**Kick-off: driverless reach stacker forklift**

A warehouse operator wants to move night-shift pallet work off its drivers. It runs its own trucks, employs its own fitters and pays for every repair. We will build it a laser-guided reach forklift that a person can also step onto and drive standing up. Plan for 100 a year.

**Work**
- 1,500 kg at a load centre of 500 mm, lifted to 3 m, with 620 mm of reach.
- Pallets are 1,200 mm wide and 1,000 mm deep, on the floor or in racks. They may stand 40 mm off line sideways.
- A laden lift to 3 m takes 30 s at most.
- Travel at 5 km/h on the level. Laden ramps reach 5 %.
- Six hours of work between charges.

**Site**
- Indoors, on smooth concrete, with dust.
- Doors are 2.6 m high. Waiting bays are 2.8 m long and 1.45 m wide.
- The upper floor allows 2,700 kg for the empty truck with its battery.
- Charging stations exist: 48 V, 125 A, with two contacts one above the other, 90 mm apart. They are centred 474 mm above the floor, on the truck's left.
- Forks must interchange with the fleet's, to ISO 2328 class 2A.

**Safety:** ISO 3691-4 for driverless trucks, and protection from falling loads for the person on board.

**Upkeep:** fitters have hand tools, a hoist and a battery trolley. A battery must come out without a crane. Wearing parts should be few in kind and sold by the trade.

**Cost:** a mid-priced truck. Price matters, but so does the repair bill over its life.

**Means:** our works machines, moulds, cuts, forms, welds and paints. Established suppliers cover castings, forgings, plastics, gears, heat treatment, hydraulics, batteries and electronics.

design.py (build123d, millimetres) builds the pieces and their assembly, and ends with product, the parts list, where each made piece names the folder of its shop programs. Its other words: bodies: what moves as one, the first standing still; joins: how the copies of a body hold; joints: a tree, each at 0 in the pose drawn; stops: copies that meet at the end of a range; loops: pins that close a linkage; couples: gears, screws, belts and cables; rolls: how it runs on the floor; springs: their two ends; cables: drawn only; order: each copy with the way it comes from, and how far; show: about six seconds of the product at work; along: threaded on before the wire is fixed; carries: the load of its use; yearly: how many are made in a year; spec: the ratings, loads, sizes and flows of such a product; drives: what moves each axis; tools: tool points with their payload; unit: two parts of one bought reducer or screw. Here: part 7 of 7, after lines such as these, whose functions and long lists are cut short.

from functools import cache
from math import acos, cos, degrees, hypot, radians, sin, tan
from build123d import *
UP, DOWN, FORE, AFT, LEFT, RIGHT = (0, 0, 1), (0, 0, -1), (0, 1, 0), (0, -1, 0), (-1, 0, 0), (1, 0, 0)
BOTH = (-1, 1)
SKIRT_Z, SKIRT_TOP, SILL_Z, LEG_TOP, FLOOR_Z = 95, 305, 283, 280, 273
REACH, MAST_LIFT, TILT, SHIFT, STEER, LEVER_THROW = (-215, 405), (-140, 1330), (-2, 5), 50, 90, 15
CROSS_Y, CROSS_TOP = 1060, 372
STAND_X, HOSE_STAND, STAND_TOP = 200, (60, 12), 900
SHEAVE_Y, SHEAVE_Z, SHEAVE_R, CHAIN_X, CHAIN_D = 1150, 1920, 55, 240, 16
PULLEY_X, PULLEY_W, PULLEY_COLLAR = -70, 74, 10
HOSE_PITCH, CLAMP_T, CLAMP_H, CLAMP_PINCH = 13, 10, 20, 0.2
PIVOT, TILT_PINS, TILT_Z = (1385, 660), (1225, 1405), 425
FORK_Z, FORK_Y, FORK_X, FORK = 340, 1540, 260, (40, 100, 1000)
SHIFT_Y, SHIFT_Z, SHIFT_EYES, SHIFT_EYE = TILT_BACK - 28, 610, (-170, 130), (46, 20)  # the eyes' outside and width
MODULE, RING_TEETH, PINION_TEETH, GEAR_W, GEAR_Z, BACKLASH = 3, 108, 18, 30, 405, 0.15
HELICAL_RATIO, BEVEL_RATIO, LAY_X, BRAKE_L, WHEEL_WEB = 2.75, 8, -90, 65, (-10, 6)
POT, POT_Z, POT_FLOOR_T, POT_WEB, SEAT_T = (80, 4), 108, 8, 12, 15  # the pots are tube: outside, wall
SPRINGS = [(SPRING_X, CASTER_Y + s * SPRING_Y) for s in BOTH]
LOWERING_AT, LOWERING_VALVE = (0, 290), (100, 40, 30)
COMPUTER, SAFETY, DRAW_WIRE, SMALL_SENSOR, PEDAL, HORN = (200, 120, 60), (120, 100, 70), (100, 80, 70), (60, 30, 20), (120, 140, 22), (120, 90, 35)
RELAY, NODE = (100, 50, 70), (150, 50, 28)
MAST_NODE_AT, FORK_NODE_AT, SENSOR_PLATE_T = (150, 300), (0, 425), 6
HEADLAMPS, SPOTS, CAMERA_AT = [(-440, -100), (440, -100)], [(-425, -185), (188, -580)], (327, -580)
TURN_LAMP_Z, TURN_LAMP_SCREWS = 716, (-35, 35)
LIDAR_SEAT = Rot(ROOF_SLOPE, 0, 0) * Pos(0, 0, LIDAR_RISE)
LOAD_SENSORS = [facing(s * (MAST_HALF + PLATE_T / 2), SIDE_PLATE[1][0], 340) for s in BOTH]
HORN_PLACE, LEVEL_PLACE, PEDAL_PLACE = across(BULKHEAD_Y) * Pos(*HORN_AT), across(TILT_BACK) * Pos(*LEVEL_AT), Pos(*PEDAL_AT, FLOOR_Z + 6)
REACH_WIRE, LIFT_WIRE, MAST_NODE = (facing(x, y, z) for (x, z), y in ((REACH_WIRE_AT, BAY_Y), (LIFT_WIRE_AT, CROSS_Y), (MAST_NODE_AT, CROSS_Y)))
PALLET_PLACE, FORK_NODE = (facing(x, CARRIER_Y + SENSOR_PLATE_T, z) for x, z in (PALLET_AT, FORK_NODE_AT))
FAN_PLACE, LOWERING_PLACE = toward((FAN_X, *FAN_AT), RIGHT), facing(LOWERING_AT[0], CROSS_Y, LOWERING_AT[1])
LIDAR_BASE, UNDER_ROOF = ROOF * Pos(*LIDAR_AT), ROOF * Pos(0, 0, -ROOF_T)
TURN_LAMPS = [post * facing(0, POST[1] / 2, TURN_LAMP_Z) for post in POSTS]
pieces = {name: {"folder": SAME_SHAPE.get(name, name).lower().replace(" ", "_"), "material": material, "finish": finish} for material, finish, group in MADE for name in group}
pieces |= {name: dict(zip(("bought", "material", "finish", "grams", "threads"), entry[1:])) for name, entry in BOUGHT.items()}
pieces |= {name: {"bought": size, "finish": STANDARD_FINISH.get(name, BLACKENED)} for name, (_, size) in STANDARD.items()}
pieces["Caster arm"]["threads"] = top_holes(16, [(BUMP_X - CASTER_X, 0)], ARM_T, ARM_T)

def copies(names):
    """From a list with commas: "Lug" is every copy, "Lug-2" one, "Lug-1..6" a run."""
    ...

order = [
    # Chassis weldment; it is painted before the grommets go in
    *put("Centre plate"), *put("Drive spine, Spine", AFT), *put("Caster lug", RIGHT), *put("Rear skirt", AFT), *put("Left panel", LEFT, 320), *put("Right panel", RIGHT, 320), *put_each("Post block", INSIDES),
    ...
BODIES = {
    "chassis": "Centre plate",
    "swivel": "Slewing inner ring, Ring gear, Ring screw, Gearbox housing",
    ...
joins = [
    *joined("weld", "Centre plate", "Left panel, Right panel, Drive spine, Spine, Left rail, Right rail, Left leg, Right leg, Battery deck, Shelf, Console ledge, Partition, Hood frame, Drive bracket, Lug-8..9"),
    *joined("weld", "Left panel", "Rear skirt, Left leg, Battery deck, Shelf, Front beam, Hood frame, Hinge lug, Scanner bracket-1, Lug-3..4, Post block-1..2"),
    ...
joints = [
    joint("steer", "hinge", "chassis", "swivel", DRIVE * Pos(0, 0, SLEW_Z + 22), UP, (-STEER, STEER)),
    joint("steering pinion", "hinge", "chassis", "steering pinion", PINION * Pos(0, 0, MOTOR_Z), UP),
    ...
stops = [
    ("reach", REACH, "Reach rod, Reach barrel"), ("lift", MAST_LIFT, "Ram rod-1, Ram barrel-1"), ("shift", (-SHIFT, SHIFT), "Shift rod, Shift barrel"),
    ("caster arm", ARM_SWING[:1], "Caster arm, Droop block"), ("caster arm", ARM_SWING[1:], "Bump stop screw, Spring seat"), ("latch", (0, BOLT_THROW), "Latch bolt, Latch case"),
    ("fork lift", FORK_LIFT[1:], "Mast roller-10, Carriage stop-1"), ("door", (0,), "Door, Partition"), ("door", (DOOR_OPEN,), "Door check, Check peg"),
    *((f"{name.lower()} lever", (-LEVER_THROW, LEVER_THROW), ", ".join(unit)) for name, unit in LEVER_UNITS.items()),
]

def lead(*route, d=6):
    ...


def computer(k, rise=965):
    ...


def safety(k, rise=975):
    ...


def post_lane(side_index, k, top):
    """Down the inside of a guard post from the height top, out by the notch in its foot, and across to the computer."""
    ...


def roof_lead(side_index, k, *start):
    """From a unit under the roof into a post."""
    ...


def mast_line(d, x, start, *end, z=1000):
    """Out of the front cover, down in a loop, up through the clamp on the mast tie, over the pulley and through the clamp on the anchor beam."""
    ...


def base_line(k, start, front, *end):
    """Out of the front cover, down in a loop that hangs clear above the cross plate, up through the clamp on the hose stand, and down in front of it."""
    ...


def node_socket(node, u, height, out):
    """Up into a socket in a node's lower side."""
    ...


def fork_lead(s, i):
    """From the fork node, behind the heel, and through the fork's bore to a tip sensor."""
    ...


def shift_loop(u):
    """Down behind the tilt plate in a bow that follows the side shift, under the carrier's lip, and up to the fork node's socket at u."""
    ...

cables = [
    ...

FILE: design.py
    *(roof_lead(k, 1, *(UNDER_ROOF * Pos(x, y + v, -70) for v in (32, 55))) for k, (x, y) in enumerate(SPOTS)),
    roof_lead(0, 2, LIDAR_BASE * LIDAR_SEAT * Pos(0, 30, 0), LIDAR_BASE * Pos(0, 30, -60), LIDAR_BASE * Pos(-500, 30, -60)), roof_lead(1, 2, *(UNDER_ROOF * Pos(CAMERA_AT[0], CAMERA_AT[1] + v, -52) for v in (42, 80))),
    *(lead(lamp, *post_lane(k, 3, TURN_LAMP_Z), d=5) for k, lamp in enumerate(TURN_LAMPS)),

    # Mast and forks: each sensor has its own socket on a node
    base_line(-1, computer(39, 1012)[::-1], 1112, MAST_NODE * Pos(STAND_X - HOSE_PITCH - MAST_NODE_AT[0], -12, NODE[2])),
    base_line(1, safety(19, 1000)[::-1], 1076, *(LOWERING_PLACE * Pos(-10, -LOWERING_VALVE[1] / 2 - v, 16) for v in (75, 45))),
    lead("outer mast", *(LOWERING_PLACE * Pos(-20, v, LOWERING_VALVE[2] + z) for v, z in ((0, 40), (0, 60), (-50, 60))), *(MAST_NODE * Pos(-40, -NODE[1] / 2 - v, 14) for v in (25, 0)), d=4),
    lead("outer mast", *(LIFT_WIRE * Pos(u, v, z) for u, v, z in ((36, 10, 20), (65, 10, 20), (65, 42, 4))), MAST_NODE * Pos(-80, 42, 4), *node_socket(MAST_NODE, -45, 10, 17), d=4),
    *(lead("outer mast", *node_socket(MAST_NODE, 10 + s * 35, 6, 25)[::-1], *((s * x, CROSS_Y + 6, z) for x, z in ((325, 250), (325, 400), (440, 400))), (s * 440, 1350, 400),
           *(at * Pos(0, v, 18) for v in (-45, -18)), d=4) for s, at in zip(BOTH, LOAD_SENSORS)),
    mast_line(8, PULLEY_X, computer(38, 1000)[::-1], (PULLEY_X, SHEAVE_Y + SHEAVE_R, 452), (PULLEY_X - 20, 1290, 452), (PULLEY_X - 20, 1365, 452), *shift_loop(-44)),
    lead("tilt frame", *(LEVEL_PLACE * Pos(0, v, 10) for v in (-15, -31)), (74, 1365, 489), (74, 1365, 450), *shift_loop(47), d=4),
    lead("tilt frame", (20, SHIFT_Y, SHIFT_Z - 25), (20, SHIFT_Y, 540), (66, 1365, 500), (66, 1365, 450), *shift_loop(40), d=4),
    lead("carrier", PALLET_PLACE * Pos(0, -SMALL_SENSOR[1] / 2, 10), FORK_NODE * Pos(0, NODE[1] / 2, 10), d=4),
    *(fork_lead(s, i) for s in BOTH for i in range(2)),
]

product = {
    "name": "Reach stacker forklift AGV",
    "yearly": 100,
    "pieces": pieces,
    "bodies": {body: copies(names) for body, names in BODIES.items()},
    "joins": joins,
    "joints": joints,
    "stops": [{"joint": name, "at": end, "between": copies(meeting)} for name, ends, meeting in stops for end in ends],
    "loops": [{"between": ["tilt rod", "tilt frame"], "at": [0, TILT_PINS[1], TILT_Z], "axis": RIGHT}],
    "couples": [
        {"follows": "steering pinion", "drive": "steer", "ratio": -RING_TEETH / PINION_TEETH, "between": copies("Steering pinion, Ring gear")},
        {"follows": "layshaft", "drive": "traction", "ratio": BEVEL_RATIO, "between": copies("Gearbox layshaft, Gearbox output"), "unit": True},
        {"follows": "traction rotor", "drive": "layshaft", "ratio": -HELICAL_RATIO, "between": copies("Gearbox input, Gearbox layshaft"), "unit": True},
        {"follows": "fork lift", "drive": "lift", "ratio": 1, "cable": True},  # two leaf chains BL544
    ],
    "rolls": {"along": FORE, "wheels": [["traction", "Drive tyre-1"], ["left wheel", "Load tyre-1"], ["right wheel", "Load tyre-2"],
                                        ["left caster wheel", "Caster wheel-1"], ["right caster wheel", "Caster wheel-2"]]},
    "springs": [{"copy": copy, "from": ["caster arm", [x, y, POT_Z]], "to": ["chassis", [x, y, FLOOR_Z - SEAT_T]]} for copy, (x, y) in zip(copies("Caster spring"), SPRINGS)],
    # The cylinders work at up to 140 bar, and the main relief opens at 175. The rated load needs about 100 bar in the rams, and their own relief opens at 115.
    # A cylinder's brake is the closed valve that holds its oil
    "drives": [
        {"joint": "traction", "by": copies("Traction stator, Traction rotor"), "rated": 620, "peak": 1400, "speed": 545, "brake": True, "with": "steer"},
        {"joint": "steer", "by": copies("Steering motor, Steering output"), "rated": 490, "peak": 980, "speed": 75},
        {"joint": "reach", "by": copies("Reach barrel, Reach rod"), "rated": 20000, "peak": 30000, "speed": 80, "brake": True},
        {"joint": "lift", "by": copies("Ram barrel-1, Ram rod-1"), "rated": 41000, "peak": 45000, "speed": 120, "brake": True},  # both rams lift, and the forces are their sum
        {"joint": "tilt", "by": copies("Tilt barrel, Tilt rod"), "rated": 16000, "peak": 20000, "speed": 2, "brake": True},
        {"joint": "shift", "by": copies("Shift barrel, Shift rod"), "rated": 10000, "peak": 15000, "speed": 50, "brake": True},
    ],
    "tools": [{"on": "Fork-1", "at": [0, FORK_Y + 500, FORK_Z], "payload_kg": 1500}],
    "cables": cables,
    "order": order,
    "show": [
        {"move": {"roll": 400, "travel lever": 10, "lift": 150}, "seconds": 1},
        {"move": {"lift": 750, "lift lever": -10, "travel lever": 0}, "seconds": 1.2},
        {"move": {"reach": REACH[1], "shift": SHIFT, "lift lever": 0, "reach lever": 10}, "seconds": 1},
        {"move": {"lift": 810, "tilt": TILT[1], "reach lever": 0}, "seconds": 0.6},
        {"move": {"reach": REACH[0], "shift": 0}, "seconds": 1},
        {"move": {"lift": 0, "roll": 0, "travel lever": -10}, "seconds": 1.2},
        {"move": {"steer": 60, "handwheel": 240, "tilt": 0, "reach": 0, "travel lever": 0}, "seconds": 0.8},
    ],
    "carries": [{"on": copies("Fork"), "newtons": 14700}, {"on": copies("Floor plate"), "newtons": 1000}],
    "spec": {"grams": 2300000, "volts": 48, "run_hours": 6, "mates": [["Touch screen-1", "VESA 75"]]},
}
